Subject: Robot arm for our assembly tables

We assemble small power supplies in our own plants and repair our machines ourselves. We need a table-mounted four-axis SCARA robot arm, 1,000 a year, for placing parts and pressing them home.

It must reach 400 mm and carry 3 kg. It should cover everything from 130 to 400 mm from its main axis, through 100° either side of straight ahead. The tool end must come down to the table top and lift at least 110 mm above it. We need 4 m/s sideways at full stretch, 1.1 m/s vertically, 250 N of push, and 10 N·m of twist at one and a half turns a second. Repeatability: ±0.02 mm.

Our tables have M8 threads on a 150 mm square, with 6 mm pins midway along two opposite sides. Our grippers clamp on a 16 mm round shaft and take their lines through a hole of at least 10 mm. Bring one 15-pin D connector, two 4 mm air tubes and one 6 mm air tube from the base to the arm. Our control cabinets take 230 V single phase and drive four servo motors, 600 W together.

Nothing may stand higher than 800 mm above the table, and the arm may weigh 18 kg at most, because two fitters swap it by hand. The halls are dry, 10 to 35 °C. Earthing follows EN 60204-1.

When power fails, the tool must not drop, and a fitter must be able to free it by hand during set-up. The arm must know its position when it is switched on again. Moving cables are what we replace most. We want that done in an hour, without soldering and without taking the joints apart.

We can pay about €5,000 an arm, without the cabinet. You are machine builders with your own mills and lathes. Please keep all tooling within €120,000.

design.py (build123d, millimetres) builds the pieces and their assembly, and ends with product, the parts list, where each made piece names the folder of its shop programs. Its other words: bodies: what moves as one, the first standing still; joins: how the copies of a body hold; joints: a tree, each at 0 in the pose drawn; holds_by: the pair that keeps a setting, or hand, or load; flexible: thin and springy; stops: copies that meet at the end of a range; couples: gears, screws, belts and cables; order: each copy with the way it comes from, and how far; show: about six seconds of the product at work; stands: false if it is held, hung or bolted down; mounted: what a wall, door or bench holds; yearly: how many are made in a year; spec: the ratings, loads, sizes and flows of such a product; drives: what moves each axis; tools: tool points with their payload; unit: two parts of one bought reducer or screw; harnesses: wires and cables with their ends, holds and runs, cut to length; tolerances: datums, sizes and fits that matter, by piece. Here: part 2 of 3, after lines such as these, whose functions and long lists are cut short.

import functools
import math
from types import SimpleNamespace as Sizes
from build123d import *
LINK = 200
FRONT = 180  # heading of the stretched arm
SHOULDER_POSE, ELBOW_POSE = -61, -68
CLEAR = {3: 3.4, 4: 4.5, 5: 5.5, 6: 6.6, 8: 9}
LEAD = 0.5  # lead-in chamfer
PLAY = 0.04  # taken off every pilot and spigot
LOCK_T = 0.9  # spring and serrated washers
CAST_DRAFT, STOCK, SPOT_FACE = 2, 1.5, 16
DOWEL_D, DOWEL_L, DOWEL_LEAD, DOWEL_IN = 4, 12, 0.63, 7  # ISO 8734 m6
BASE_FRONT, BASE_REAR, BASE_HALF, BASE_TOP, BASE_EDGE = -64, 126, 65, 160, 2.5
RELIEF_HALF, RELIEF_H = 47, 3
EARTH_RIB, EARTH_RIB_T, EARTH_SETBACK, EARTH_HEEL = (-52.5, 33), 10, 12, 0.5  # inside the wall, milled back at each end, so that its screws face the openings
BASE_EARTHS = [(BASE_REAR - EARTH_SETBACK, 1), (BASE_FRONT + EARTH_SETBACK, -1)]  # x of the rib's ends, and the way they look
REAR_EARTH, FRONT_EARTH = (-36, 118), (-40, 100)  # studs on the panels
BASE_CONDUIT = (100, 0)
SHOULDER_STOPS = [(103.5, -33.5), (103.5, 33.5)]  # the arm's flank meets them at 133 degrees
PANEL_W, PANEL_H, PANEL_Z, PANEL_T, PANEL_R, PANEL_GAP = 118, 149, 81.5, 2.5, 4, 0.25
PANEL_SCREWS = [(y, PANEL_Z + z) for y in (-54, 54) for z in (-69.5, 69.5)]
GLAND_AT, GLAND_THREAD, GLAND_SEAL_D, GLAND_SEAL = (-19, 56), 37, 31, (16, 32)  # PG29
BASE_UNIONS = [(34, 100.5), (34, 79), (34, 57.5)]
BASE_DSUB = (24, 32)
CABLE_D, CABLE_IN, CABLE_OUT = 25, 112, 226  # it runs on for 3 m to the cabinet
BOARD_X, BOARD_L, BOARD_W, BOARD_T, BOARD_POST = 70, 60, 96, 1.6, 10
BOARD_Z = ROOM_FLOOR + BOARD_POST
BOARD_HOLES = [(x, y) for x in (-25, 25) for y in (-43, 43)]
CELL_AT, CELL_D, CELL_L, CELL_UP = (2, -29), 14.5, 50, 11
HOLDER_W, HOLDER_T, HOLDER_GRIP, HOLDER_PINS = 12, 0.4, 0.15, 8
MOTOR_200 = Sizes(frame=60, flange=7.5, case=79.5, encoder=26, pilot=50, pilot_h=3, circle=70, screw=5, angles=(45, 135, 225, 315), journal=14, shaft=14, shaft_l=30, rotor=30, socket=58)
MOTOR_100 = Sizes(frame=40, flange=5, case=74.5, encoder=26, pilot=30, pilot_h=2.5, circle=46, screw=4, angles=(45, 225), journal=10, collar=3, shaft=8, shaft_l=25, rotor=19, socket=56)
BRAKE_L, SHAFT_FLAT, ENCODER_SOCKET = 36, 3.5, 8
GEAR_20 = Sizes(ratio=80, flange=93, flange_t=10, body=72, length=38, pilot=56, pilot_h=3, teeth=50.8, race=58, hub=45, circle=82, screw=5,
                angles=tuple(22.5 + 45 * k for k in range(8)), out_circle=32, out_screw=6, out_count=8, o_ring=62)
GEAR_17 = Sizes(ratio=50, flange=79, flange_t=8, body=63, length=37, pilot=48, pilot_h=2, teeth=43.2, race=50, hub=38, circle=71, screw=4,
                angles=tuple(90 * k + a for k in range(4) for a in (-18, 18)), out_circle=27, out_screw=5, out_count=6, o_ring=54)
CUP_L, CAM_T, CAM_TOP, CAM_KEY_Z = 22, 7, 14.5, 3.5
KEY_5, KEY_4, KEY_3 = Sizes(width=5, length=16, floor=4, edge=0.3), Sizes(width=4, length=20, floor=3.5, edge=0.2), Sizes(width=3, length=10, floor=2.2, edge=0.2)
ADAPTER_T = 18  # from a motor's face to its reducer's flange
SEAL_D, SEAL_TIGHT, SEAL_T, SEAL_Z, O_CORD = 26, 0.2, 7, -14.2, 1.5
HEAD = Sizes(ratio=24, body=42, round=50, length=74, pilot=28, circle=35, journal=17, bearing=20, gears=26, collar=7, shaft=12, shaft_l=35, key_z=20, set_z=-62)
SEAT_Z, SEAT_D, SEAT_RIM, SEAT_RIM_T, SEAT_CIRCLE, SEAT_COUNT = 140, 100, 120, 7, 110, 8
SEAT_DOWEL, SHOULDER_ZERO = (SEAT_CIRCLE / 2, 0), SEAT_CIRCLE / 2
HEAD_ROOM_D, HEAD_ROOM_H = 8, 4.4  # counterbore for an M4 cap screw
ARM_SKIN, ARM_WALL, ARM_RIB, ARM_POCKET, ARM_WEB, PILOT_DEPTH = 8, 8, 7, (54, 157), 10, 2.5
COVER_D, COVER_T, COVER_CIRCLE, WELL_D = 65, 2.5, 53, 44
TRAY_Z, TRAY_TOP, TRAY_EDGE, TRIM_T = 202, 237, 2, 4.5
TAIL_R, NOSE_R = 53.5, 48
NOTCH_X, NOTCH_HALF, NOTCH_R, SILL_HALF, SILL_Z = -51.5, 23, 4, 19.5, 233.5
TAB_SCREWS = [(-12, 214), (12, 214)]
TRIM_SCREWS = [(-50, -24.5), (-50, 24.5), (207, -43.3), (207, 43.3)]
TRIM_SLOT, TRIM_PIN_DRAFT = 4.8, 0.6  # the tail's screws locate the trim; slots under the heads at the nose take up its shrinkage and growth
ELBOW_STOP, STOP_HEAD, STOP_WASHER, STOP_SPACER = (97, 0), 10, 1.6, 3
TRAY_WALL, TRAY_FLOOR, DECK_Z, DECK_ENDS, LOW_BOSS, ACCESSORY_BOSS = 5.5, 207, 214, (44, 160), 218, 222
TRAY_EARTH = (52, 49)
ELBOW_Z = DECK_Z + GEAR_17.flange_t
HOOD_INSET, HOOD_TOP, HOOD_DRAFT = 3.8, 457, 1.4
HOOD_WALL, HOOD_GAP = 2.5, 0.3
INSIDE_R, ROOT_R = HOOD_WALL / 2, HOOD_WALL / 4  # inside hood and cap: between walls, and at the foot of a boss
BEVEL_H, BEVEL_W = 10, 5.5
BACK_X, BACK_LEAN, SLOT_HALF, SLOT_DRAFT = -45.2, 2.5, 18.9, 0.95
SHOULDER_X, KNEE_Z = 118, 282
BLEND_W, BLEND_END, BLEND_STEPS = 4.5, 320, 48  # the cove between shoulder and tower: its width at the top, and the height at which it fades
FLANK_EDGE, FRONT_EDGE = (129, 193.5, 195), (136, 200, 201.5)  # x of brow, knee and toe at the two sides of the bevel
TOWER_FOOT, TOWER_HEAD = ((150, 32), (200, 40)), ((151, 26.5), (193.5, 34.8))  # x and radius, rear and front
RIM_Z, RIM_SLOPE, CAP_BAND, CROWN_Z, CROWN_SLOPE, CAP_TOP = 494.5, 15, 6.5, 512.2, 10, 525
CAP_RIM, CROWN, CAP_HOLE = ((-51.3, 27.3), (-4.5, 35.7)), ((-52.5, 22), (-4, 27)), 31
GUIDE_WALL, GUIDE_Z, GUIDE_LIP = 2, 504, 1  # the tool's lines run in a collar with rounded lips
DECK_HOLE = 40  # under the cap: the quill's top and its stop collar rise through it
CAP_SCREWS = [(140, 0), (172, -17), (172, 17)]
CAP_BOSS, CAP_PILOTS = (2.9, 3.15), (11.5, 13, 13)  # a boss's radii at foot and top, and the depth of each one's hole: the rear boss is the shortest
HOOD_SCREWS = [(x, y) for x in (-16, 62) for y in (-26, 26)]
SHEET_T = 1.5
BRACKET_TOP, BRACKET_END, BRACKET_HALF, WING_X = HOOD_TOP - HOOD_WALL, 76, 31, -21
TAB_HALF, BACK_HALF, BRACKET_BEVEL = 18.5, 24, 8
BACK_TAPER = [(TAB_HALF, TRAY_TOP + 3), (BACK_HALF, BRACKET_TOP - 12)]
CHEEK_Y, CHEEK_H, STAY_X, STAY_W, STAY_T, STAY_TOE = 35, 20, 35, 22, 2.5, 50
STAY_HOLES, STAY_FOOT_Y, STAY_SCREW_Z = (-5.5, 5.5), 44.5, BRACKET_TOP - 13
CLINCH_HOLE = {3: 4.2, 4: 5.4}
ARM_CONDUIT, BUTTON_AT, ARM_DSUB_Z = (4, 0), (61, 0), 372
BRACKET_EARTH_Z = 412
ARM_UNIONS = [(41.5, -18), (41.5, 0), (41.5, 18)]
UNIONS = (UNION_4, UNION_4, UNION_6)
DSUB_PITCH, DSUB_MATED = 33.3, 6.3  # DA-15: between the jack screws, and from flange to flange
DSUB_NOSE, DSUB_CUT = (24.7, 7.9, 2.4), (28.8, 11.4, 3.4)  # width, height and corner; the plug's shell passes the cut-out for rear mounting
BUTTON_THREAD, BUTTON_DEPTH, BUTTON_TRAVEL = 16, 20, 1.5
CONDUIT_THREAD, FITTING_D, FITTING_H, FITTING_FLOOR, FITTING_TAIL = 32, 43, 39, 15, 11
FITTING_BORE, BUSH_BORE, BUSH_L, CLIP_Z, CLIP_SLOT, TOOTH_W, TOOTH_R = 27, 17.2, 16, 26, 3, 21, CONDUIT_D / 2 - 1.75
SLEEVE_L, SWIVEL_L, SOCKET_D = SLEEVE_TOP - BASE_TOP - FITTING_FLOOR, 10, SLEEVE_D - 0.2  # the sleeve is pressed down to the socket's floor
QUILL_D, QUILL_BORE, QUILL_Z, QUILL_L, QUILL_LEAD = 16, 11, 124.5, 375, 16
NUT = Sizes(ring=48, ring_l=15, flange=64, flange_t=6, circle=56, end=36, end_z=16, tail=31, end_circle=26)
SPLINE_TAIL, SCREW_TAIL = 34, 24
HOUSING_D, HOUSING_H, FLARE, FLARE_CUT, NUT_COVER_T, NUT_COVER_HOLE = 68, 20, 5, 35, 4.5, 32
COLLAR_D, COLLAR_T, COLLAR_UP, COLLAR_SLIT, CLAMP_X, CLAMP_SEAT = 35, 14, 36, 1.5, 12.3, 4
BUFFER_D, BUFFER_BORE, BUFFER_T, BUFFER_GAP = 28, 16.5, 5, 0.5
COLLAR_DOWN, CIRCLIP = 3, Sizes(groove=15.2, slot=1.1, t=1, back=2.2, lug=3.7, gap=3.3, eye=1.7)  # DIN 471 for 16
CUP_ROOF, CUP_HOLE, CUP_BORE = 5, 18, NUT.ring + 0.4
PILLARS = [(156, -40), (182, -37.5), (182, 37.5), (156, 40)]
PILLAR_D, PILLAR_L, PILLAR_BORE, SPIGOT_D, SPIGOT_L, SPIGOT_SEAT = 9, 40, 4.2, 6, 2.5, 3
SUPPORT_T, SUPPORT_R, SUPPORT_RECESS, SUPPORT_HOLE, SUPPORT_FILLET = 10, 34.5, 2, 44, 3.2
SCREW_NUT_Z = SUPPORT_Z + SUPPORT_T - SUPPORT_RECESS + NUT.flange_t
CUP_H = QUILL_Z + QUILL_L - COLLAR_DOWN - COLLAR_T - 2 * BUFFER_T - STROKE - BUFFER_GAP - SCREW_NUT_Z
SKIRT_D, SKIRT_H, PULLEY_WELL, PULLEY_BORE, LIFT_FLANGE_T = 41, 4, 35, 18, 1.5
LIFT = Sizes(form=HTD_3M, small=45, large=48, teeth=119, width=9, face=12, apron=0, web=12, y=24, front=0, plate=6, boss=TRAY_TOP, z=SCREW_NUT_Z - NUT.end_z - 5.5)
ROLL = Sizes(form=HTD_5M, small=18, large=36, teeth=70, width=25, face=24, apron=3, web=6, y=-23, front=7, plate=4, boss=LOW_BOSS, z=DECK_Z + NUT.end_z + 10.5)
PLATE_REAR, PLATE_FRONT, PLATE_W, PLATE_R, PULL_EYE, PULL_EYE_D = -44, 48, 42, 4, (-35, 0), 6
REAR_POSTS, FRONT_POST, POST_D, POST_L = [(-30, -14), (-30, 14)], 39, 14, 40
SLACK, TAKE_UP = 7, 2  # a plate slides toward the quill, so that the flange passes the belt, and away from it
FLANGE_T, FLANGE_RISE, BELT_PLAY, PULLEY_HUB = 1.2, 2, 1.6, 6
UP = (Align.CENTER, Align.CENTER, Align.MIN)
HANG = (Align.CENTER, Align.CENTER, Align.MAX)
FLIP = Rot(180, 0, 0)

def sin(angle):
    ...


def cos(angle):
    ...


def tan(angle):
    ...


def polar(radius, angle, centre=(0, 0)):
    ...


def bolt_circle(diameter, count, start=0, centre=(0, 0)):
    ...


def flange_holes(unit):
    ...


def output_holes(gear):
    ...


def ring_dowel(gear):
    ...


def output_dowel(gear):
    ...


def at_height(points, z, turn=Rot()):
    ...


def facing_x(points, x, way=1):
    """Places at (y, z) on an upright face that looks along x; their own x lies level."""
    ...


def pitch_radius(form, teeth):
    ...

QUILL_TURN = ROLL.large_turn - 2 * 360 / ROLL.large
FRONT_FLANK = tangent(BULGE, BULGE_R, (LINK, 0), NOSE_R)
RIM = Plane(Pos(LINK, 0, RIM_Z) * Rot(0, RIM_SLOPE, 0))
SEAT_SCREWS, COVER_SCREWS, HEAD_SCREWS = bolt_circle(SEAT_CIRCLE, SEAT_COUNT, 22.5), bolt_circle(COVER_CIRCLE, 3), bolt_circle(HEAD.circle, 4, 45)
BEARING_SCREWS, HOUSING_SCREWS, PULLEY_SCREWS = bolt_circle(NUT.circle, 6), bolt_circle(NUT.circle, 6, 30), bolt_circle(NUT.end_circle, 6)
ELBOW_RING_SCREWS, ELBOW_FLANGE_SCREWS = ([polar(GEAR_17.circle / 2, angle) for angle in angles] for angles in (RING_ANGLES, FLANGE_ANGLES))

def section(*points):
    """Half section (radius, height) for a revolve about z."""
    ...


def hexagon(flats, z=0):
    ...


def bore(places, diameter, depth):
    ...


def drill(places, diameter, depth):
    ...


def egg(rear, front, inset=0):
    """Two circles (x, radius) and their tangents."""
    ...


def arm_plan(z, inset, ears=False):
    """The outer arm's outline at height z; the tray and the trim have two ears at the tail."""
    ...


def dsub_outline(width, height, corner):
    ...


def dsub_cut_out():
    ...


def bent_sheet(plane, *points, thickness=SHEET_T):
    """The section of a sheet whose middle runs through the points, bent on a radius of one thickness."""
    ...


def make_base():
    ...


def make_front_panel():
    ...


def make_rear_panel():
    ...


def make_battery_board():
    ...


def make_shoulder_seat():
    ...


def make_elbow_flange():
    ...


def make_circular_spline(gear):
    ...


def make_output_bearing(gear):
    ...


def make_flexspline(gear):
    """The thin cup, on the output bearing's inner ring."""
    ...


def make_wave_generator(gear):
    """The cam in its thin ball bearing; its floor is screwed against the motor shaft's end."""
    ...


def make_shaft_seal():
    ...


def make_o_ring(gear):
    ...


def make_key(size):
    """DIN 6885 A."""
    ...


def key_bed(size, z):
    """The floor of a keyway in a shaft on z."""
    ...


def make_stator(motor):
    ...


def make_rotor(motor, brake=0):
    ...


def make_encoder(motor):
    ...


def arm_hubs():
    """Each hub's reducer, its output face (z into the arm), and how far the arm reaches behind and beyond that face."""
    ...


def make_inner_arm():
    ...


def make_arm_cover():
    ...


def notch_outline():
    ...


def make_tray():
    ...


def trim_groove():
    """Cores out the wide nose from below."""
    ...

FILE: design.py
def make_trim():
    top, lean = TRAY_TOP + TRIM_T, TRIM_T * tan(CAST_DRAFT)
    inset, toe = HOOD_INSET - HOOD_GAP, FLANK_EDGE[2] + HOOD_GAP
    corner = [(toe, flank_y(toe, inset)), (FRONT_EDGE[2] + HOOD_GAP, flank_y(FRONT_EDGE[2], inset + BEVEL_W))]
    with BuildPart() as opening:  # the hood stands in it
        loft([arm_plan(TRAY_TOP, inset), arm_plan(top, inset - lean)], ruled=True)
        for side in (1, -1):
            (x0, y0), (x1, y1) = corner
            split(bisect_by=Plane((x0, side * y0, TRAY_TOP), z_dir=(y0 - y1, side * (x1 - x0), -0.3)), keep=Keep.BOTTOM)
        split(bisect_by=Plane.YZ.offset(LINK + NOSE_R / 2), keep=Keep.BOTTOM)
        with Locations((LINK, 0, TRAY_TOP)):
            Cone(TOWER_FOOT[1][1] + HOOD_GAP, TOWER_FOOT[1][1] + HOOD_GAP + lean, TRIM_T, align=UP)
    with BuildPart() as trim:
        loft([arm_plan(TRAY_TOP, 0, True), arm_plan(top, lean, True)], ruled=True)
        add(opening.part, mode=Mode.SUBTRACT)
        extrude(Pos(0, 0, top) * notch_outline(), -TRIM_T, taper=CAST_DRAFT, mode=Mode.SUBTRACT)
        with BuildSketch(Plane((NOTCH_X, 0, top))):
            Rectangle(24, 2 * SILL_HALF)
        extrude(amount=-TRIM_T, taper=CAST_DRAFT, mode=Mode.SUBTRACT)
        add(trim_groove(), mode=Mode.SUBTRACT)
        with BuildSketch(Plane.XY.offset(top)):
            with Locations(*TRIM_SCREWS[:2]):
                Circle(CLEAR[3] / 2)
            with Locations(*TRIM_SCREWS[2:]):
                SlotOverall(TRIM_SLOT, CLEAR[3])
        extrude(amount=-TRIM_T, taper=-TRIM_PIN_DRAFT, mode=Mode.SUBTRACT)
    return trim.part


# Hood and cap

def hood_inset(z):
    return HOOD_INSET + (z - TRAY_TOP) * tan(HOOD_DRAFT)


def flank_y(x, inset):
    return (NOSE_R - inset - (x - LINK) * cos(FRONT_FLANK)) / sin(FRONT_FLANK)


def shoulder_section(side, inset, low, top, brow, knee, toe):
    """The sloping shoulder's outline, in a plane that lies inset from the hood's flank."""
    a, b, c, d, e = (Vector(x, side * flank_y(x, hood_inset(z) + inset), z) for x, z in ((SHOULDER_X, top), (brow, top), (knee, KNEE_Z), (toe, low), (SHOULDER_X, low)))
    slope, foot = (c - b).normalized(), (d - c).normalized()
    with BuildLine() as outline:
        crest = Bezier(a, b, b + slope * (brow - SHOULDER_X))
        bend = Bezier(c - slope * 4, c, c + foot * 4)
        Line(crest @ 1, bend @ 0)
        Polyline(bend @ 1, d, e, a)
    return Face(outline.wire())


def tower(wall):
    """The quill tower up to its slanted end; with a wall, the room inside it."""
    with BuildPart() as body:
        loft([Pos(0, 0, TRAY_TOP - wall) * egg(*TOWER_FOOT, wall), Pos(0, 0, CAP_TOP) * egg(*TOWER_HEAD, wall)], ruled=True)
        split(bisect_by=RIM.offset(-wall), keep=Keep.BOTTOM)
    return body.part


def tower_blend(body, shoulder):
    """A cove along the seam of tower and shoulder, which narrows and fades out toward the knee; its edges dip just under both faces."""
    skins = [tower(0).shell(), shoulder.shell()]
    seam = Wire([edge for edge in body.edges() if (edge @ 0.5).Z > BLEND_END and all(skin.distance_to(edge @ 0.5) < 0.01 for skin in skins)])
    sections = []
    for k in range(1, BLEND_STEPS):
        at = seam @ (k / BLEND_STEPS)
        normals = [skin.faces().sort_by_distance(at)[0].normal_at(at) for skin in skins]
        out, width = (normals[0] + normals[1]).normalized(), BLEND_W * (at.Z - KNEE_Z) / (HOOD_TOP - KNEE_Z)
        toes = [at + (out - normal * out.dot(normal)).normalized() * width for normal in normals]
        a, b = (toe - normal * (skin.distance_to(toe) + 0.03 * width) for skin, toe, normal in zip(skins, toes, normals))
        with BuildLine() as outline:
            Bezier(a, at + out * 0.05 * width, b)
            Polyline(b, at - out * 0.25 * width, a)
        sunk = 0.3 if k in (1, BLEND_STEPS - 1) else 0
        sections.append(Pos(out * -sunk) * Face(outline.wire()))
    with BuildPart() as blend:
        loft(sections)
    return blend.part


@functools.cache
def hood_body(wall=0):
    """The hood's outer form; with a wall, the room inside it."""
    low, eaves, top = TRAY_TOP - wall, HOOD_TOP - BEVEL_H - 0.3 * wall, HOOD_TOP - wall
    bevel = BEVEL_W * (top - eaves) / BEVEL_H
    plans = [arm_plan(z, hood_inset(z) + wall + more) for z, more in ((low, 0), (eaves, 0), (top, bevel))]
    flank = (wall, low, eaves, *(x - 0.4 * wall for x in FLANK_EDGE))
    front = (wall + bevel, low, top, *(x - share * wall for x, share in zip(FRONT_EDGE, (0.7, 1, 1))))
    sections = [shoulder_section(-1, *flank), shoulder_section(-1, *front), shoulder_section(1, *front), shoulder_section(1, *flank)]
    with BuildPart() as body:
        loft(plans, ruled=True)
        split(bisect_by=Plane.YZ.offset(SHOULDER_X), keep=Keep.BOTTOM)
        split(bisect_by=Plane((BACK_X + wall, 0, TRAY_TOP), z_dir=(cos(BACK_LEAN), 0, -sin(BACK_LEAN))))
        shoulder = loft(sections, ruled=True)
        if wall:
            fillet([edge for edge in body.edges().filter_by_position(Axis.Z, top - 0.01, top + 0.01) if abs(edge.center().Y) > SLOT_HALF], INSIDE_R)
            knees = [(FLANK_EDGE[1], side * flank_y(FLANK_EDGE[1], hood_inset(KNEE_Z)), KNEE_Z) for side in (1, -1)]
            fillet([body.edges().sort_by_distance(knee)[0] for knee in knees], INSIDE_R)
        add(tower(wall))
        if not wall:
            add(tower_blend(body.part, shoulder))
    return body.part


def cap_seats():
    """Where the cap's bosses stand on level seats in the tower's deck."""
    return [Pos(x, y, RIM_Z + (LINK - x) * tan(RIM_SLOPE) - 1.3) for x, y in CAP_SCREWS]


@functools.cache
def hood_windows():
    """What is open from above: the slot round the bracket, the hole over the quill and the seats for the cap."""
    with BuildPart() as windows:
        with BuildSketch(Plane((-15, 0, TRAY_TOP))):
            Rectangle(100, 2 * SLOT_HALF)
        with BuildSketch(Plane((-15, 0, HOOD_TOP + 1))):
            Rectangle(100, 2 * (SLOT_HALF + (HOOD_TOP + 1 - TRAY_TOP) * tan(SLOT_DRAFT)))
        loft(ruled=True)
        for (x, y), length, width, radius in ((ARM_UNIONS[1], 24, 57, 7), (BUTTON_AT, 25, 24, 11)):
            with BuildSketch(Plane((x, y, HOOD_TOP + 1))):
                RectangleRounded(length, width, radius)
            extrude(amount=-2 * HOOD_WALL, taper=3)
        with Locations((LINK, 0, RIM_Z)):
            Cone(DECK_HOLE / 2 - 0.3, DECK_HOLE / 2 + 0.3, 18)
        with Locations(*cap_seats()):
            Cone(3.9, 4.1, 3, align=UP)
        fillet([windows.faces().sort_by_distance(place.position)[0].edge() for place in cap_seats()], ROOT_R)
    return windows.part


@functools.cache
def hood_room():
    with BuildPart() as room:
        add(hood_body(HOOD_WALL))
        with Locations(*[place * Pos(0, 0, -3) for place in cap_seats()]):
            Cone(5.4, 5.6, 4, align=UP, mode=Mode.SUBTRACT)
        fillet(room.faces().sort_by_distance(RIM.origin)[0].edges(), INSIDE_R)
    return room.part


def make_hood():
    with BuildPart() as hood:
        add(hood_body())
        add(hood_room(), mode=Mode.SUBTRACT)
        add(hood_windows(), mode=Mode.SUBTRACT)
        drill(at_height(HOOD_SCREWS, HOOD_TOP) + cap_seats(), CLEAR[3], 3)
    return hood.part


@functools.cache
def cap_body(wall=0):
    """An upright band, a bevel and a flat crown; with a wall, the room inside."""
    rings = [Pos(0, 0, up) * RIM.location * egg(*CAP_RIM, wall + up * tan(CAST_DRAFT)) for up in (-wall, CAP_BAND - 0.4 * wall)]
    crown = Pos(LINK, 0, CROWN_Z - wall) * Rot(0, CROWN_SLOPE, 0) * egg(*CROWN, 0.6 * wall)
    with BuildPart() as body:
        loft([*rings, crown], ruled=True)
    return body.part


@functools.cache
def cap_room():
    """The cap's hollow, less its three screw bosses and the collar round the quill's hole."""
    over_crown = (LINK - CAP_HOLE, 0, CAP_TOP)
    with BuildPart() as room:
        add(cap_body(HOOD_WALL))
        with Locations((LINK, 0, GUIDE_Z)):
            Cone(CAP_HOLE / 2 + GUIDE_WALL, CAP_HOLE / 2 + GUIDE_WALL + 0.3, 12, align=UP, mode=Mode.SUBTRACT)
        fillet(room.faces().sort_by_distance(over_crown)[0].edges(), INSIDE_R)
        with Locations(*cap_seats()):
            Cone(*CAP_BOSS, 20, align=UP, mode=Mode.SUBTRACT)
        fillet(room.faces().sort_by_distance(over_crown)[0].inner_wires().sort_by(SortBy.LENGTH)[:len(CAP_SCREWS)].edges(), ROOT_R)
        for place, depth in zip(cap_seats(), CAP_PILOTS):
            with Locations(place):
                Cone(1.2, 1.08, depth, align=UP)
    return room.part


def make_cap():
    with BuildPart() as cap:
        add(cap_body())
        with Locations(*cap_seats()):  # the bosses reach past the slanted rim, down to their level seats
            Cylinder(max(CAP_BOSS), HOOD_WALL, align=UP)
        add(cap_room(), mode=Mode.SUBTRACT)
        with Locations((LINK, 0, GUIDE_Z)):
            Cone(CAP_HOLE / 2 - 0.15, CAP_HOLE / 2 + 0.15, 16, align=UP, mode=Mode.SUBTRACT)
        guide = cap.faces().sort_by_distance((LINK - CAP_HOLE / 2, 0, GUIDE_Z + 4))[0]
        fillet(guide.edges().filter_by(GeomType.LINE, reverse=True), GUIDE_LIP)
    return cap.part


# Harness bracket

def back_x(z):
    """The outer face of the bracket's back, which stands just inside the hood."""
    return BACK_X + HOOD_WALL + HOOD_GAP + (z - TRAY_TOP) * tan(BACK_LEAN)


def bracket_line():
    """The middle of the sheet, in (x, z): tab, step, back, bevel and top."""
    half = SHEET_T / 2
    sill, top = TRAY_TOP - half, BRACKET_TOP - half
    eaves = back_x(top - BRACKET_BEVEL) + half
    return [(NOTCH_X - half, TRAY_Z), (NOTCH_X - half, sill), (back_x(sill) + half, sill), (eaves, top - BRACKET_BEVEL), (eaves + BRACKET_BEVEL, top), (BRACKET_END, top)]


def cheek_line():
    y, z = CHEEK_Y - SHEET_T / 2, BRACKET_TOP - SHEET_T / 2
    return [(-y, BRACKET_TOP - CHEEK_H), (-y, z), (y, z), (y, BRACKET_TOP - CHEEK_H)]


def bracket_top():
    with BuildSketch() as top:
        with Locations(((WING_X + BRACKET_END) / 2, 0)):
            RectangleRounded(BRACKET_END - WING_X, 2 * BRACKET_HALF, 4)
    return top.sketch


def bracket_holes():
    """Places and diameters in the bracket's top."""
    return [(ARM_CONDUIT, CONDUIT_THREAD + 0.4), (BUTTON_AT, BUTTON_THREAD + 0.3), *[(place, union.thread + 0.4) for place, union in zip(ARM_UNIONS, UNIONS)],
            *[(place, CLINCH_HOLE[3]) for place in HOOD_SCREWS]]


def on_back(z):
    return Plane((back_x(z), 0, z), x_dir=(0, -1, 0), z_dir=(-cos(BACK_LEAN), 0, sin(BACK_LEAN))).location


ARM_DSUB = on_back(ARM_DSUB_Z)
CHEEK_HOLES = [Plane((STAY_X + x, side * CHEEK_Y, STAY_SCREW_Z), z_dir=(0, side, 0)).location for side in (1, -1) for x in STAY_HOLES]


def make_harness_bracket():
    half = [(TAB_HALF, TRAY_Z), *BACK_TAPER, (BACK_HALF, BRACKET_TOP)]
    with BuildPart() as bracket:
        extrude(bent_sheet(Plane.XZ, *bracket_line()), BACK_HALF, both=True)
        with BuildSketch(Plane.YZ):
            Polygon(*half, *[(-y, z) for y, z in half[::-1]], align=None)
        extrude(amount=LINK, both=True, mode=Mode.INTERSECT)
        extrude(Pos(0, 0, BRACKET_TOP) * bracket_top(), -SHEET_T)
        extrude(bent_sheet(Plane.YZ.offset(STAY_X), *cheek_line()), STAY_W / 2, both=True)
        for place, diameter in bracket_holes():
            drill(at_height([place], BRACKET_TOP), diameter, SHEET_T)
        drill(CHEEK_HOLES, CLINCH_HOLE[3], SHEET_T)
        drill(facing_x(TAB_SCREWS, NOTCH_X), CLEAR[3], SHEET_T)
        extrude(ARM_DSUB * dsub_cut_out(), 2 * SHEET_T, both=True, mode=Mode.SUBTRACT)
    return bracket.part


def stay_line():
    y, z = CHEEK_Y + STAY_T / 2, TRAY_TOP + STAY_T / 2
    return [(y, STAY_SCREW_Z + 7), (y, z), (STAY_TOE, z)]


def make_stay():
    with BuildPart() as stay:
        extrude(bent_sheet(Plane.YZ, *stay_line(), thickness=STAY_T), STAY_W / 2, both=True)
        drill(at_height([(x, STAY_FOOT_Y) for x in STAY_HOLES], TRAY_TOP + STAY_T), CLEAR[4], STAY_T)
        drill([Pos(x, CHEEK_Y, STAY_SCREW_Z) * Rot(90, 0, 0) for x in STAY_HOLES], CLEAR[3], STAY_T)
    return stay.part


# Quill. A nut has z = 0 under its flange, and +z toward its pulley.

SPLINE_GROOVES = bolt_circle(QUILL_D + 0.8, 4, 45)


def make_quill():
    r, root, z = (QUILL_D - 0.01) / 2, CIRCLIP.groove / 2, QUILL_L - COLLAR_DOWN  # h7
    groove = [(r, z), (root, z), (root, z + CIRCLIP.slot), (r, z + CIRCLIP.slot)]
    with BuildPart() as turn:
        with BuildLine() as path:
            Helix(QUILL_LEAD, QUILL_LEAD, r)
        with BuildSketch(Plane.XZ):
            with Locations((r + 0.3, 0)):
                Circle(1.4)
        sweep(path=path.line, is_frenet=True)
    with BuildPart() as quill:
        revolve(section((QUILL_BORE / 2, 0), (r - LEAD, 0), (r, LEAD), *groove, (r, QUILL_L - LEAD), (r - LEAD, QUILL_L), (QUILL_BORE / 2, QUILL_L)), Axis.Z)
        drill(at_height(SPLINE_GROOVES, QUILL_L), 2.4, QUILL_L)
        with Locations(*[Pos(0, 0, z) * Rot(0, 0, 20) for z in range(128, QUILL_L - 2 * QUILL_LEAD, QUILL_LEAD)]):
            add(turn.part, mode=Mode.SUBTRACT)
        with Locations((0, 0, 10)), GridLocations(QUILL_D + 1, 0, 2, 1):  # flats for the tool, 15 across
            Box(2, QUILL_D, 15, align=UP, mode=Mode.SUBTRACT)
        with Locations(Pos(0, r, 17.5) * Rot(90, 0, 0)):  # conical seat for the tool's set screw
            Cone(1.5, 0, 1.5, align=UP, mode=Mode.SUBTRACT)
    return quill.part


def ball_rows(radius):
    return [(radius + out, z + up) for z in (1, -10) for out, up in ((0, 2), (2, 0), (0, -2))]


def make_nut_bearing():
    inside, ring, flange = NUT.end / 2 + 0.03, (NUT.ring - PLAY) / 2, (NUT.flange - 0.1) / 2
    with BuildPart() as bearing:
        revolve(section((inside, NUT.flange_t), *ball_rows(inside), (inside, -NUT.ring_l), (ring - LEAD, -NUT.ring_l), (ring, LEAD - NUT.ring_l), (ring, 0), (flange, 0),
                        (flange, NUT.flange_t - 0.3), (flange - 0.3, NUT.flange_t)), Axis.Z)
        drill(at_height(BEARING_SCREWS, NUT.flange_t), CLEAR[4], NUT.flange_t)
    return bearing.part


def make_ball_nut(tail, splined=False):
    inside, end = QUILL_D / 2 + 0.03, (NUT.end - PLAY) / 2
    with BuildPart() as nut:
        revolve(section((inside, NUT.end_z), (end - LEAD, NUT.end_z), (end, NUT.end_z - LEAD), *ball_rows(end), (end, -NUT.ring_l), (NUT.tail / 2, -NUT.ring_l), (NUT.tail / 2, -tail), (inside, -tail)), Axis.Z)
        drill(at_height(PULLEY_SCREWS, NUT.end_z), 4, 8)
        if splined:
            with Locations(*at_height(SPLINE_GROOVES, 4 - tail)):
                Cylinder(1.16, tail + NUT.end_z - 8, align=UP)
    return nut.part


def housing_outside():
    r = HOUSING_D / 2
    return [(r - LEAD, 0), (r, LEAD), (r, HOUSING_H - FLARE), (r + FLARE - LEAD, HOUSING_H - LEAD), (r + FLARE - LEAD, HOUSING_H)]


def housing_inside():
    r, floor = NUT.ring / 2, HOUSING_H - (NUT.ring_l - DECK_Z + TRAY_Z) - 1
    return [(r + LEAD, HOUSING_H), (r, HOUSING_H - LEAD), (r, floor), (NUT.tail / 2 + 1, floor), (NUT.tail / 2 + 1, 0)]


def make_nut_housing():
    with BuildPart() as housing:
        revolve(section(*housing_outside(), *housing_inside()), Axis.Z)
        split(bisect_by=Plane.YZ.offset(FLARE_CUT), keep=Keep.BOTTOM)
        drill(at_height(HOUSING_SCREWS, HOUSING_H), CLEAR[4], HOUSING_H)
    return housing.part


def make_nut_cover():
    with BuildPart() as cover:
        Cylinder(HOUSING_D / 2, NUT_COVER_T, align=UP)
        chamfer(cover.edges().sort_by(Axis.Z)[0], LEAD)
        Hole(NUT_COVER_HOLE / 2)
        drill(at_height(HOUSING_SCREWS, NUT_COVER_T), CLEAR[4], NUT_COVER_T)
    return cover.part


CLAMP_SCREW = Pos(CLAMP_X, CLAMP_SEAT, COLLAR_T / 2) * Rot(-90, 0, 0)


def make_stop_collar():
    with BuildPart() as collar:
        Cylinder(COLLAR_D / 2, COLLAR_T, align=UP)
        chamfer(collar.edges().filter_by(GeomType.CIRCLE), LEAD)
        bore([Pos(0, 0, COLLAR_T)], QUILL_D, COLLAR_T)  # the edge at the circlip stays square
        Box(COLLAR_D, COLLAR_SLIT, COLLAR_T, align=(Align.MIN, Align.CENTER, Align.MIN), mode=Mode.SUBTRACT)
        with BuildSketch(Plane(CLAMP_SCREW)):  # open pocket for the screw's head
            SlotCenterPoint((HEAD_ROOM_D, 0), (0, 0), HEAD_ROOM_D)
        extrude(amount=COLLAR_D, mode=Mode.SUBTRACT)
        drill([CLAMP_SCREW], CLEAR[4], CLAMP_SEAT)
        drill([CLAMP_SCREW], 4, COLLAR_D)
    return collar.part


def make_buffer():
    with BuildPart() as buffer:
        Cylinder(BUFFER_D / 2, BUFFER_T, align=UP)
        Hole(BUFFER_BORE / 2)
    return buffer.part


def make_circlip():
    inner = CIRCLIP.groove / 2
    with BuildPart() as ring:
        with BuildSketch():
            Circle(inner + CIRCLIP.lug)
            Rectangle(3 * CIRCLIP.gap, QUILL_D, align=(Align.CENTER, Align.MAX), mode=Mode.INTERSECT)
            with Locations((0, 0.2 * CIRCLIP.back)):
                Circle(inner + 0.8 * CIRCLIP.back)
            Circle(inner, mode=Mode.SUBTRACT)
            Rectangle(CIRCLIP.gap, QUILL_D, align=(Align.CENTER, Align.MAX), mode=Mode.SUBTRACT)
            with Locations(*[polar(inner + CIRCLIP.lug / 2, angle) for angle in (-110, -70)]):
                Circle(CIRCLIP.eye / 2, mode=Mode.SUBTRACT)
        extrude(amount=CIRCLIP.t)
    return ring.part


def cup_outside():
    r = NUT.flange / 2
    return [(r - LEAD, 0), (r, LEAD), (r, CUP_H - LEAD), (r - LEAD, CUP_H)]


def cup_inside():
    r, roof = CUP_BORE / 2, CUP_H - CUP_ROOF
    return [(r + LEAD, 0), (r, LEAD), (r, roof), (CUP_HOLE / 2, roof), (CUP_HOLE / 2, CUP_H)]


def make_stop_cup():
    """It stands still over the screw nut, so that the upper buffers never land on what spins."""
    with BuildPart() as cup:
        revolve(section(*cup_outside(), *cup_inside()[::-1]), Axis.Z)
        drill(at_height(BEARING_SCREWS, CUP_H), CLEAR[4], CUP_H)
    return cup.part


def pillar_end(diameter):
    """The half section of one end, from the spigot's tip to the shoulder at z = 0."""
    r = (SPIGOT_D - PLAY) / 2
    return [(r - 0.3, -SPIGOT_L), (r, 0.3 - SPIGOT_L), (r, 0), (diameter / 2, 0)]


def make_pillar():
    end = pillar_end(PILLAR_D)
    with BuildPart() as pillar:
        revolve(section((PILLAR_BORE / 2, -SPIGOT_L), *end, *[(r, PILLAR_L - z) for r, z in end[::-1]], (PILLAR_BORE / 2, PILLAR_L + SPIGOT_L)), Axis.Z)
    return pillar.part


def make_motor_post():
    """Stout, for it also leads the motor's heat into the tray."""
    with BuildPart() as post:
        revolve(section((PILLAR_BORE / 2, -SPIGOT_L), *pillar_end(POST_D), (POST_D / 2, POST_L), (PILLAR_BORE / 2, POST_L)), Axis.Z)
    return post.part


SUPPORT_HOLES = [(x - LINK, y) for x, y in PILLARS]


def support_outline():
    """A disc round the nut's flange, and a tail over the four pillars."""
    with BuildSketch() as outline:
        Polygon(*SUPPORT_HOLES, align=None)
        offset(amount=PILLAR_D / 2)
        Circle(SUPPORT_R)
        fillet([corner for corner in outline.vertices() if corner.X < 0 and math.isclose(math.hypot(corner.X, corner.Y), SUPPORT_R)], SUPPORT_FILLET)
    return outline.face()


def make_nut_support():
    with BuildPart() as support:
        extrude(support_outline(), SUPPORT_T, dir=(0, 0, 1))
        bore([Pos(0, 0, SUPPORT_T)], NUT.flange, SUPPORT_RECESS)
        Hole(SUPPORT_HOLE / 2)
        drill(at_height(BEARING_SCREWS, SUPPORT_T), 4, SUPPORT_T)
        drill(at_height(SUPPORT_HOLES, SUPPORT_T), CLEAR[4], SUPPORT_T)
        drill(at_height(SUPPORT_HOLES, 0, FLIP), SPIGOT_D, SPIGOT_SEAT)
    return support.part


# Belt drives

def toothed_disc(form, teeth):
    """HTD grooves: a round root, flared flanks and rounded tips."""
    tips = pitch_radius(form, teeth) - form.land
    centre = (tips - form.depth + form.root, 0)
    feet = [polar(form.root, side * (90 + form.flank), centre) for side in (1, -1)]
    with BuildSketch() as groove:
        with BuildLine():
            ThreePointArc(feet[0], (tips - form.depth, 0), feet[1])
            Polyline(feet[1], polar(form.depth, -form.flank, feet[1]), polar(form.depth, form.flank, feet[0]), feet[0])
        make_face()
    with BuildSketch() as disc:
        Circle(tips)
        with PolarLocations(0, teeth):
            add(groove.sketch, mode=Mode.SUBTRACT)
        fillet([corner for corner in disc.vertices() if math.hypot(corner.X, corner.Y) > tips - 0.01], form.tip)
    return disc.sketch


def make_nut_pulley(drive):
    """Its teeth reach face beyond the nut's end, and apron back over it."""
    with BuildPart() as pulley:
        extrude(Pos(0, 0, -drive.apron) * toothed_disc(drive.form, drive.large), drive.apron + drive.face)
        Cylinder(SKIRT_D / 2, SKIRT_H, align=HANG)
        bore([Pos(0, 0, -SKIRT_H) * FLIP], NUT.end, SKIRT_H)
        if drive.web < drive.face:
            bore([Pos(0, 0, drive.face)], PULLEY_WELL, drive.face - drive.web)
        Hole(PULLEY_BORE / 2)
        drill(at_height(PULLEY_SCREWS, drive.web), CLEAR[4], drive.web)
    return pulley.part


def lift_flange_blank():
    with BuildSketch() as blank:
        Circle(LIFT.radii[1] + FLANGE_RISE)
        Circle(PULLEY_BORE / 2, mode=Mode.SUBTRACT)
        with Locations(*PULLEY_SCREWS):
            Circle(CLEAR[4] / 2, mode=Mode.SUBTRACT)
    return blank.face()


def make_lift_flange():
    """It keeps the belt on the hanging pulley."""
    with BuildPart() as flange:
        extrude(lift_flange_blank(), LIFT_FLANGE_T)
    return flange.part


def flanged_pulley(drive, shaft):
    """A bought pulley, with the middle of its teeth on z = 0."""
    with BuildPart() as pulley:
        extrude(toothed_disc(drive.form, drive.small), drive.half - FLANGE_T, both=True)
        with Locations((0, 0, -drive.half), (0, 0, drive.half - FLANGE_T)):
            Cylinder(drive.radii[0] + FLANGE_RISE, FLANGE_T, align=UP)
        Hole(shaft / 2)
    return pulley.part

def make_lift_motor_pulley():
    """Keyed under its teeth. The hub stands past the shaft's end, so that the end screw clamps pulley and spacer against the shaft's collar."""
    with BuildPart() as pulley:
        add(flanged_pulley(LIFT, MOTOR_100.shaft))
        with Locations((0, 0, -LIFT.half)):
            Cylinder(10, PULLEY_HUB, align=HANG)
        bore([Pos(0, 0, LIFT.half)], MOTOR_100.shaft, 2 * LIFT.half + PULLEY_HUB)
        with Locations((MOTOR_100.shaft / 2, 0, LIFT.half)):
            Box(2.8, KEY_3.width, 2 * LIFT.half + PULLEY_HUB, align=HANG, mode=Mode.SUBTRACT)
    return pulley.part


def make_gearhead_pulley():
    with BuildPart() as pulley:
        add(flanged_pulley(ROLL, HEAD.shaft))
        with Locations((HEAD.shaft / 2, 0)):
            Box(3.6, KEY_4.width, 2 * ROLL.half, mode=Mode.SUBTRACT)
    return pulley.part


def belt_point(drive, along, out):
    """The point that lies along the pitch line, clockwise from the small pulley, and out from it."""
    (r1, r2), normal = drive.radii, drive.normal
    wrap = 2 * r2 * math.radians(normal)
    if along < drive.run:
        return polar(along, normal - 90, polar(r1 + out, normal))
    if along < drive.run + wrap:
        return polar(r2 + out, normal - math.degrees((along - drive.run) / r2), (drive.centres, 0))
    if along < 2 * drive.run + wrap:
        return polar(2 * drive.run + wrap - along, 90 - normal, polar(r1 + out, -normal))
    return polar(r1 + out, -normal - math.degrees((along - 2 * drive.run - wrap) / r1))


def make_belt(drive):
    form = drive.form
    tooth = [(-along, depth) for along, depth in form.tooth[::-1]] + form.tooth
    inside = [belt_point(drive, (k + 0.5) * form.pitch + along, -form.land - depth) for k in range(drive.teeth) for along, depth in tooth]
    back = egg(*zip((0, drive.centres), drive.radii), -form.back)
    with BuildPart() as belt:
        extrude(Pos(0, 0, -drive.width / 2) * Face(back.outer_wire(), [Wire.make_polygon(inside)]), drive.width, dir=(0, 0, 1), clean=False)
    return belt.part


def motor_plate_blank(drive, pilot):
    """A spring gauge pulls at the eye to tension the belt."""
    with BuildSketch() as blank:
        with Locations(((PLATE_REAR + PLATE_FRONT) / 2, 0)):
            RectangleRounded(PLATE_FRONT - PLATE_REAR, PLATE_W, PLATE_R)
        Circle(pilot / 2 + 0.1, mode=Mode.SUBTRACT)
        with Locations(*[(x + (TAKE_UP - SLACK) / 2, y) for x, y in drive.slots]):
            SlotCenterToCenter(SLACK + TAKE_UP, CLEAR[4], mode=Mode.SUBTRACT)
        with Locations(PULL_EYE):
            Circle(PULL_EYE_D / 2, mode=Mode.SUBTRACT)
    return blank.face()


LIFT_MOTOR_HOLES = [(-x, y) for x, y in flange_holes(MOTOR_100)]


def make_lift_plate():
    with BuildPart() as plate:
        extrude(motor_plate_blank(LIFT, MOTOR_100.pilot), LIFT.plate)
        drill(at_height(LIFT_MOTOR_HOLES, LIFT.plate), 4, LIFT.plate)
    return plate.part


def make_roll_plate():
    with BuildPart() as plate:
        extrude(motor_plate_blank(ROLL, HEAD.pilot), ROLL.plate)
        drill(at_height(HEAD_SCREWS, ROLL.plate), CLEAR[4], ROLL.plate)
    return plate.part


# Bought fittings: z = 0 on the panel's outer face

def make_conduit_clip():
    """Its tooth lies in a groove of the conduit, which can turn but not pull out."""
    r = FITTING_D / 2
    with BuildPart() as clip:
        revolve(Rot(0, 0, -65) * section((r - 1, CLIP_Z - 6), (r + 0.5, CLIP_Z - 6), (r + 0.5, CLIP_Z + 6), (r - 1, CLIP_Z + 6)), Axis.Z, 130)
        with BuildSketch(Plane.XY.offset(CLIP_Z)):
            Rectangle(r, TOOTH_W, align=(Align.MIN, Align.CENTER))
            Circle(r, mode=Mode.INTERSECT)
            Circle(TOOTH_R, mode=Mode.SUBTRACT)
        extrude(amount=1, both=True)
    return clip.part


def make_conduit_fitting():
    r, thread, neck, mouth = FITTING_D / 2, CONDUIT_THREAD / 2, FITTING_BORE / 2, SOCKET_D / 2
    with BuildPart() as fitting:
        revolve(section((neck, -FITTING_TAIL), (thread, -FITTING_TAIL), (thread, 0), (r - 0.5, 0), (r - 0.5, 14), (r - 1, 14.5), (r, 15), (r, FITTING_H - 1), (r - 1, FITTING_H),
                        (mouth + LEAD, FITTING_H), (mouth, FITTING_H - LEAD), (mouth, FITTING_FLOOR), (neck, FITTING_FLOOR)), Axis.Z)
        with PolarLocations(r + 0.5, 6):  # spanner flats
            Box(4, r, 12, align=UP, mode=Mode.SUBTRACT)
        add(make_conduit_clip(), mode=Mode.SUBTRACT)
    return fitting.part


def make_cable_gland():
    with BuildPart() as gland:
        with Locations((0, 0, -11)):
            Cylinder(GLAND_THREAD / 2, 22, align=UP)
        with Locations((0, 0, 26)):
            Cylinder(20.5, 12, align=UP)
        fillet(gland.edges().sort_by(Axis.Z)[-1], 7.5)
        extrude(hexagon(42), 8)
        extrude(hexagon(42, 9.5), 17)
        Cylinder(23, 100, mode=Mode.INTERSECT)
        Hole(CABLE_D / 2 + 0.4)
        drill([Pos(0, 0, GLAND_SEAL[1])], GLAND_SEAL_D, GLAND_SEAL[1] - GLAND_SEAL[0])
    return gland.part


def make_gland_seal():
    """The dome nut closes it onto the cable."""
    with BuildPart() as seal:
        with Locations((0, 0, GLAND_SEAL[0])):
            Cylinder(GLAND_SEAL_D / 2, GLAND_SEAL[1] - GLAND_SEAL[0], align=UP)
        Hole(CABLE_D / 2 - 0.7)
    return seal.part


def make_robot_cable():
    with BuildPart() as cable:
        Cylinder(CABLE_D / 2, CABLE_OUT - CABLE_IN, align=UP)
    return cable.part


def make_union(union):
    r, tube = union.thread / 2, union.tube / 2
    with BuildPart() as body:
        extrude(hexagon(union.flats), 5)
        revolve(section((0, -union.back), (r - 1, -union.back), (r - 1, 3 - union.back), (r, 3 - union.back), (r, union.out - 5), (r - 2, union.out - 5),
                        (r - 2, union.out - 3), (r - 0.7, union.out - 3), (r - 0.7, union.out), (0, union.out)), Axis.Z)
        Hole(tube - 0.6)
        drill([Pos(0, 0, union.out)], union.tube, 11)
    return body.part


def make_lock_nut(thread, flats, height):
    with BuildPart() as nut:
        extrude(hexagon(flats), -height)
        Hole(thread / 2)
    return nut.part


DSUB_PINS = [(2.74 * (k - 3.5), 1.42) for k in range(8)] + [(2.74 * (k - 3), -1.42) for k in range(7)]
DSUB_BACK, DSUB_SCREWS = 5, bolt_circle(DSUB_PITCH, 2)


def make_dsub_socket():
    """Its flange lies behind the panel, under z = 0."""
    with BuildPart() as body:
        with BuildSketch():
            RectangleRounded(39.1, 12.5, 1)
        extrude(amount=-1)
        with GridLocations(DSUB_PITCH, 0, 2, 1):
            Cylinder(2.6, DSUB_BACK, align=HANG)
            Hole(1.5)
        extrude(Pos(0, 0, -DSUB_BACK) * dsub_outline(*DSUB_NOSE), DSUB_BACK + 6)
        drill(at_height(DSUB_PINS, 6), 1.1, 5)
    return body.part


def make_button_body():
    with BuildPart() as body:
        revolve(section((0, -BUTTON_DEPTH), (7, -BUTTON_DEPTH), (7, -12), (BUTTON_THREAD / 2, -12), (BUTTON_THREAD / 2, 0), (9, 0), (9, 6), (6.05, 6), (6.05, 4), (7, 4),
                        (7, 2 - BUTTON_TRAVEL), (0, 2 - BUTTON_TRAVEL)), Axis.Z)
    return body.part


def make_button():
    with BuildPart() as button:
        revolve(section((0, 2), (6.9, 2), (6.9, 4), (6, 4), (6, 6 + BUTTON_TRAVEL), (9, 6 + BUTTON_TRAVEL), (9, 9), (8.5, 9.5), (0, 9.5)), Axis.Z)
    return button.part


def make_cell():
    with BuildPart() as cell:
        with Locations((0, 0, CELL_UP)):
            Cylinder(CELL_D / 2, CELL_L, rotation=(0, 90, 0))
    return cell.part


def make_cell_holder():
    """An open spring clip round the cell's middle, which leaves both its ends to the fingers."""
    r = CELL_D / 2 - HOLDER_GRIP + HOLDER_T / 2
    lip, heel = polar(r, 35, (0, CELL_UP)), polar(r, -55, (0, CELL_UP))
    with BuildPart() as holder:
        with BuildSketch(Plane.YZ):
            with BuildLine():
                Line(polar(2, 55, lip), lip)
                RadiusArc(lip, heel, r)
                Line(heel, (heel[0], 0))
                mirror(about=Plane.YZ)
            trace(line_width=HOLDER_T)
            Rectangle(2 * heel[0], HOLDER_T, align=(Align.CENTER, Align.MIN))
        extrude(amount=HOLDER_W / 2, both=True)
        with GridLocations(HOLDER_PINS, 0, 2, 1):
            Cylinder(0.5, 3.5, align=HANG)
    return holder.part


# Screws, washers and spacers

def shank(size, length):
    return [(size / 2, 0.12 * size - length), (0.38 * size, -length), (0, -length)]


@functools.cache
def make_cap_screw(size, length):
    head, key = {3: (5.5, 2.5), 4: (7, 3), 5: (8.5, 4), 6: (10, 5)}[size]
    with BuildPart() as screw:
        revolve(section((0, size), (0.45 * head, size), (head / 2, 0.9 * size), (head / 2, 0), (size / 2, 0), *shank(size, length)), Axis.Z)
        extrude(hexagon(key, size), -0.55 * size, mode=Mode.SUBTRACT)
    return screw.part


@functools.cache
def make_button_screw(size, length):
    r, height = 0.95 * size, 0.55 * size
    with BuildPart() as screw:
        with BuildSketch(Plane.XZ):
            with BuildLine():
                line = Polyline((r, 0.15 * height), (r, 0), (size / 2, 0), *shank(size, length), (0, height), (0.45 * r, height))
                RadiusArc(line @ 1, line @ 0, size)
            make_face()
        revolve(axis=Axis.Z)
        extrude(hexagon(size / 2 + 0.5, height), -0.6 * height, mode=Mode.SUBTRACT)
    return screw.part


@functools.cache
def make_flat_screw(size, length):
    with BuildPart() as screw:
        revolve(section((0, 0), (1.12 * size, 0), (size / 2, -0.62 * size), *shank(size, length)), Axis.Z)
        extrude(hexagon(2), -1.3, mode=Mode.SUBTRACT)
    return screw.part


@functools.cache
def make_set_screw(size, length):
    with BuildPart() as screw:
        revolve(section((0, 0), (size / 2, 0), *shank(size, length)), Axis.Z)
        extrude(hexagon(size / 2), -2, mode=Mode.SUBTRACT)
    return screw.part


def make_tapping_screw():
    with BuildPart() as screw:
        revolve(section((0, 2.4), (1.8, 2.4), (2.75, 1.4), (2.75, 0), (1.45, 0), (1.45, -10.7), (0.3, -13), (0, -13)), Axis.Z)
        with Locations((0, 0, 2.4)), PolarLocations(0, 2, 0, 180):
            Box(3, 0.7, 1.3, align=HANG, mode=Mode.SUBTRACT)
    return screw.part


@functools.cache
def make_washer(hole, diameter, thickness):
    with BuildPart() as washer:
        Cylinder(diameter / 2, thickness, align=UP)
        Hole(hole / 2)
    return washer.part


@functools.cache
def make_lock_washer():
    """DIN 127 B for M4, pressed flat."""
    with BuildPart() as washer:
        add(make_washer(4.6, 7.6, LOCK_T))
        with Locations(Pos(3.8, 0, LOCK_T / 2) * Rot(30, 0, 0)):
            Box(3.8, 0.28, 4 * LOCK_T, mode=Mode.SUBTRACT)
    return washer.part


def make_earth_washer():
    """DIN 6798 A for M4, pressed flat."""
    with BuildPart() as washer:
        add(make_washer(4.3, 8, LOCK_T))
        with PolarLocations(4, 11):
            Box(2, 0.5, 2 * LOCK_T, mode=Mode.SUBTRACT)
    return washer.part


def make_dowel():
    r = DOWEL_D / 2
    with BuildPart() as pin:
        revolve(section((0, 0), (r - DOWEL_LEAD * tan(15), 0), (r, DOWEL_LEAD), (r, DOWEL_L), (0, DOWEL_L)), Axis.Z)
        fillet(pin.edges().sort_by(Axis.Z)[-1], 0.08 * DOWEL_D)
    return pin.part


def make_weld_stud():
    with BuildPart() as stud:
        revolve(section((0, 0), (2.75, 0), (2.75, 1), (2, 1), (2, 9.5), (1.5, 10), (0, 10)), Axis.Z)
    return stud.part


def make_nut():
    with BuildPart() as nut:
        revolve(section((2, 0), (3.3, 0), (4.05, 0.43), (4.05, 2.77), (3.3, 3.2), (2, 3.2)), Axis.Z)
        extrude(hexagon(7), 3.2, mode=Mode.INTERSECT)
    return nut.part


def make_clinch_nut():
    with BuildPart() as nut:
        revolve(section((1.5, -0.9), (CLINCH_HOLE[3] / 2, -0.9), (CLINCH_HOLE[3] / 2, 0), (3.15, 0), (3.15, 1.5), (1.5, 1.5)), Axis.Z)
    return nut.part


def make_standoff(size, flats, length, thread, stud=0):
    with BuildPart() as standoff:
        extrude(hexagon(flats), length)
        drill([Pos(0, 0, length)], size, thread)
        if stud:
            revolve(section((0, 0), (size / 2, 0), *shank(size, stud)), Axis.Z)
    return standoff.part


# Places in the product

INNER = Rot(0, 0, FRONT + SHOULDER_POSE)
OUTER = INNER * Pos(LINK, 0, 0) * Rot(0, 0, ELBOW_POSE)
SHOULDER = Pos(0, 0, SEAT_Z)
ELBOW = OUTER * Pos(0, 0, ELBOW_Z) * FLIP
SHOULDER_OUTPUT, ELBOW_OUTPUT = INNER * SHOULDER, INNER * Pos(LINK, 0, ELBOW_Z) * FLIP
JOINTS = [SHOULDER, ELBOW]
ARM_MOTORS = [joint * Pos(0, 0, -ADAPTER_T) for joint in JOINTS]
COVERS = [INNER * face * Pos(0, 0, beyond - COVER_T) for gear, face, behind, beyond in arm_hubs()]
LIFT_AXIS, ROLL_AXIS = (OUTER * Pos(drive.x, drive.y, 0) for drive in (LIFT, ROLL))
LIFT_MOTOR = LIFT_AXIS * Pos(0, 0, LIFT.plate_top) * Rot(0, 0, 180) * FLIP
LIFT_SHAFT = LIFT_AXIS * Pos(0, 0, LIFT.plate_top) * Rot(0, 0, LIFT.small_turn) * FLIP
LIFT_PULLEY = LIFT_AXIS * Pos(0, 0, LIFT.z) * Rot(0, 0, LIFT.small_turn)
BRAKE = LIFT_MOTOR * Pos(0, 0, -MOTOR_100.case)
GEARHEAD = ROLL_AXIS * Pos(0, 0, ROLL.plate_top) * Rot(0, 0, 180) * FLIP
ROLL_SHAFT = ROLL_AXIS * Pos(0, 0, ROLL.plate_top) * Rot(0, 0, ROLL.small_turn) * FLIP
ROLL_MOTOR = GEARHEAD * Pos(0, 0, -HEAD.length)
ARM_ENCODERS = [motor * Pos(0, 0, -MOTOR_200.case) for motor in ARM_MOTORS]
QUILL_ENCODERS = [BRAKE * Pos(0, 0, -BRAKE_L), ROLL_MOTOR * Pos(0, 0, -MOTOR_100.case)]
NOSE = OUTER * Pos(LINK, 0, 0)
NUT_BEARINGS = [NOSE * Pos(0, 0, DECK_Z), NOSE * Pos(0, 0, SCREW_NUT_Z) * FLIP]
SPLINE_NUT = NOSE * Pos(0, 0, DECK_Z) * Rot(0, 0, QUILL_TURN)
SCREW_NUT = NOSE * Pos(0, 0, SCREW_NUT_Z) * Rot(0, 0, LIFT.large_turn) * FLIP
NUT_ENDS = [nut * Pos(0, 0, NUT.end_z) for nut in (SPLINE_NUT, SCREW_NUT)]
QUILL = NOSE * Pos(0, 0, QUILL_Z) * Rot(0, 0, QUILL_TURN)
COLLARS = [QUILL * Pos(0, 0, COLLAR_UP), QUILL * Pos(0, 0, QUILL_L - COLLAR_DOWN) * FLIP]
BUFFERS = [collar * Pos(0, 0, COLLAR_T) for collar in COLLARS] + [COLLARS[1] * Pos(0, 0, COLLAR_T + BUFFER_T)]
NUT_COVER = NOSE * Pos(0, 0, TRAY_Z - HOUSING_H - NUT_COVER_T)
GLAND = facing_x([GLAND_AT], BASE_REAR)[0] * Rot(0, 0, 30)
UNION_PLACES = list(zip(facing_x(BASE_UNIONS, BASE_REAR), [OUTER * place for place in at_height(ARM_UNIONS, BRACKET_TOP)]))
BEHIND = (Pos(0, 0, -PANEL_T), Pos(0, 0, -SHEET_T))  # the inner faces of the rear panel and of the bracket
UNION_NUTS = [[place * behind for place, behind in zip(pair, BEHIND)] for pair in UNION_PLACES]
DSUB_FACES = [facing_x([BASE_DSUB], BASE_REAR)[0], OUTER * ARM_DSUB]
DSUBS = [place * behind for place, behind in zip(DSUB_FACES, BEHIND)]
FITTING_SEAT = OUTER * Pos(*ARM_CONDUIT, BRACKET_TOP) * Rot(0, 0, 90)
FITTINGS = [Pos(*BASE_CONDUIT, BASE_TOP) * Rot(0, 0, 280), FITTING_SEAT * Pos(0, 0, HOOD_WALL)]
BUTTON = OUTER * Pos(*BUTTON_AT, BRACKET_TOP)
BOARD = Pos(BOARD_X, 0, BOARD_Z)
STUDS = [*facing_x([REAR_EARTH], BASE_REAR - PANEL_T, -1), OUTER * on_back(BRACKET_EARTH_Z) * BEHIND[1] * FLIP, *facing_x([FRONT_EARTH], BASE_FRONT + PANEL_T)]
STUD_SEATS = [stud * Pos(0, 0, 1) for stud in STUDS]
REAR_PAD, FRONT_PAD = (facing_x([EARTH_RIB], x, way)[0] for x, way in BASE_EARTHS)
EARTH_PADS = [REAR_PAD, OUTER * Pos(*TRAY_EARTH, TRAY_TOP), FRONT_PAD]
DOWELS = [Pos(*SEAT_DOWEL, BASE_TOP - SEAT_RIM_T), SHOULDER * Pos(ring_dowel(GEAR_20)),
          *[INNER * face * Pos(output_dowel(gear)) * FLIP for gear, face, behind, beyond in arm_hubs()], OUTER * Pos(*ring_dowel(GEAR_17), DECK_Z)]
MOTOR_SEATS = [motor * place for motor in (LIFT_MOTOR, ROLL_MOTOR) for place in at_height(flange_holes(MOTOR_100), -MOTOR_100.flange, FLIP)]


def placed(piece, frames, places=(Pos(),)):
    """A copy of the piece at each place in each frame."""
    return [frame * place * piece for frame in frames for place in places]


def on_axis(z):
    return [Pos(0, 0, z)]


if __name__ == "__main__":
    lift_screws, roll_screws = ([OUTER * place for place in at_height(drive.posts, drive.plate_top)] for drive in (LIFT, ROLL))
    shoulder_stops, elbow_stop = at_height(SHOULDER_STOPS, BASE_TOP), OUTER * Pos(*ELBOW_STOP, TRAY_Z) * FLIP
    cam_tops, pulley_end = [joint * Pos(0, 0, CAM_TOP) for joint in JOINTS], ROLL_SHAFT * Pos(0, 0, HEAD.collar + 2 * ROLL.half)
    hub_end = LIFT_PULLEY * Pos(0, 0, -LIFT.half - PULLEY_HUB) * FLIP
    assembly = Compound(children=[
        Location() * make_base(),  # Base-1
        facing_x([(0, 0)], BASE_FRONT + PANEL_T, -1)[0] * make_front_panel(),  # Front panel-1
        facing_x([(0, 0)], BASE_REAR - PANEL_T)[0] * make_rear_panel(),  # Rear panel-1
        *placed(make_flat_screw(3, 8), facing_x(PANEL_SCREWS, BASE_FRONT, -1) + facing_x(PANEL_SCREWS, BASE_REAR)),  # Panel screw
        GLAND * make_cable_gland(),  # Cable gland-1
        GLAND * make_gland_seal(),  # Gland seal-1
        GLAND * BEHIND[0] * make_lock_nut(GLAND_THREAD, 46, 6),  # Gland nut-1
        facing_x([GLAND_AT], CABLE_IN)[0] * make_robot_cable(),  # Robot cable-1
        BOARD * make_battery_board(),  # Battery board-1
        BOARD * Pos(*CELL_AT, BOARD_T) * make_cell_holder(),  # Cell holder-1
        BOARD * Pos(*CELL_AT, BOARD_T) * make_cell(),  # Backup cell-1
        *placed(make_standoff(3, 5.5, BOARD_POST, BOARD_POST), [BOARD], at_height(BOARD_HOLES, -BOARD_POST)),  # Board standoff
        *placed(make_button_screw(3, 6), [BOARD], at_height(BOARD_HOLES, BOARD_T)),  # Board screw
        *placed(make_flat_screw(3, 12), [BOARD], at_height(BOARD_HOLES, RELIEF_H - BOARD_Z, FLIP)),  # Floor screw
        *placed(make_weld_stud(), STUDS),  # Earth stud
        *placed(make_earth_washer(), EARTH_PADS + STUD_SEATS),  # Earth washer
        *placed(make_button_screw(4, 8), EARTH_PADS, on_axis(LOCK_T)),  # Earth screw
        *placed(make_nut(), STUD_SEATS, on_axis(LOCK_T)),  # Earth nut
        *placed(make_washer(6.4, 12, STOP_WASHER), shoulder_stops),  # Stop washer
        *placed(make_cap_screw(6, 16), [stop * Pos(0, 0, STOP_WASHER) for stop in shoulder_stops] + [elbow_stop * Pos(0, 0, STOP_SPACER)]),  # Stop screw
        elbow_stop * make_washer(6.4, 12, STOP_SPACER),  # Stop spacer-1
        *placed(make_dowel(), DOWELS, on_axis(-DOWEL_IN)),  # Dowel

        SHOULDER * make_shoulder_seat(),  # Shoulder seat-1
        *placed(make_cap_screw(4, 10), at_height(SEAT_SCREWS, BASE_TOP - HEAD_ROOM_H)),  # Seat screw
        ELBOW * make_elbow_flange(),  # Elbow flange-1
        *placed(make_stator(MOTOR_200), ARM_MOTORS),  # Arm motor stator
        *placed(make_rotor(MOTOR_200), ARM_MOTORS),  # Arm motor rotor
        *placed(make_encoder(MOTOR_200), ARM_ENCODERS),  # Arm motor encoder
        *placed(make_cap_screw(5, 16), ARM_MOTORS, at_height(flange_holes(MOTOR_200), -MOTOR_200.flange, FLIP)),  # Arm motor screw
        *placed(make_shaft_seal(), JOINTS, on_axis(SEAL_Z)),  # Shaft seal
        *placed(make_key(KEY_5), JOINTS, [key_bed(KEY_5, CAM_KEY_Z).location]),  # Cam key
        *placed(make_washer(4.3, 12, 1), cam_tops),  # End washer
        pulley_end * make_washer(4.3, 16, 3),  # Pulley washer-1
        *placed(make_cap_screw(4, 12), [top * Pos(0, 0, 1) for top in cam_tops] + [pulley_end * Pos(0, 0, 3)]),  # End screw
        SHOULDER * make_wave_generator(GEAR_20),  # Shoulder wave generator-1
        SHOULDER * make_circular_spline(GEAR_20),  # Shoulder circular spline-1
        SHOULDER * make_output_bearing(GEAR_20),  # Shoulder output bearing-1
        SHOULDER_OUTPUT * make_flexspline(GEAR_20),  # Shoulder flexspline-1
        SHOULDER * Pos(0, 0, -0.575) * make_o_ring(GEAR_20),  # Shoulder O-ring-1
        *placed(make_cap_screw(5, 20), [SHOULDER], at_height(flange_holes(GEAR_20), GEAR_20.flange_t)),  # Shoulder ring screw
        *placed(make_cap_screw(6, 20), [SHOULDER_OUTPUT], at_height(output_holes(GEAR_20), GEAR_20.length + ARM_WEB)),  # Shoulder output screw
        ELBOW * make_wave_generator(GEAR_17),  # Elbow wave generator-1
        ELBOW * make_circular_spline(GEAR_17),  # Elbow circular spline-1
        ELBOW * make_output_bearing(GEAR_17),  # Elbow output bearing-1
        ELBOW_OUTPUT * make_flexspline(GEAR_17),  # Elbow flexspline-1
        ELBOW * Pos(0, 0, -0.575) * make_o_ring(GEAR_17),  # Elbow O-ring-1
        *placed(make_cap_screw(4, 30), [ELBOW], at_height(ELBOW_FLANGE_SCREWS, HEAD_ROOM_H - ADAPTER_T, FLIP)),  # Elbow flange screw
        *placed(make_cap_screw(4, 16), [ELBOW], at_height(ELBOW_RING_SCREWS, 0, FLIP)),  # Elbow ring screw
        *placed(make_cap_screw(5, 20), [ELBOW_OUTPUT], at_height(output_holes(GEAR_17), GEAR_17.length + ARM_WEB)),  # Elbow output screw

        INNER * make_inner_arm(),  # Inner arm-1
        *placed(make_arm_cover(), COVERS),  # Arm cover
        *placed(make_flat_screw(3, 8), COVERS, at_height(COVER_SCREWS, COVER_T)),  # Cover screw

        OUTER * make_tray(),  # Tray-1
        *placed(make_nut_bearing(), NUT_BEARINGS),  # Nut bearing
        *placed(make_cap_screw(4, 14), [NOSE], at_height(BEARING_SCREWS, DECK_Z + NUT.flange_t)),  # Bearing screw
        NOSE * Pos(0, 0, SCREW_NUT_Z) * make_stop_cup(),  # Stop cup-1
        *placed(make_cap_screw(4, 45), [NOSE], at_height(BEARING_SCREWS, SCREW_NUT_Z + CUP_H)),  # Cup screw
        SPLINE_NUT * make_ball_nut(SPLINE_TAIL, splined=True),  # Spline nut-1
        SCREW_NUT * make_ball_nut(SCREW_TAIL),  # Screw nut-1
        NUT_ENDS[0] * make_nut_pulley(ROLL),  # Roll pulley-1
        NUT_ENDS[1] * make_nut_pulley(LIFT),  # Lift pulley-1
        NUT_ENDS[1] * Pos(0, 0, LIFT.face) * make_lift_flange(),  # Lift flange-1
        *placed(make_cap_screw(4, 12), NUT_ENDS[:1], at_height(PULLEY_SCREWS, ROLL.web)),  # Pulley screw
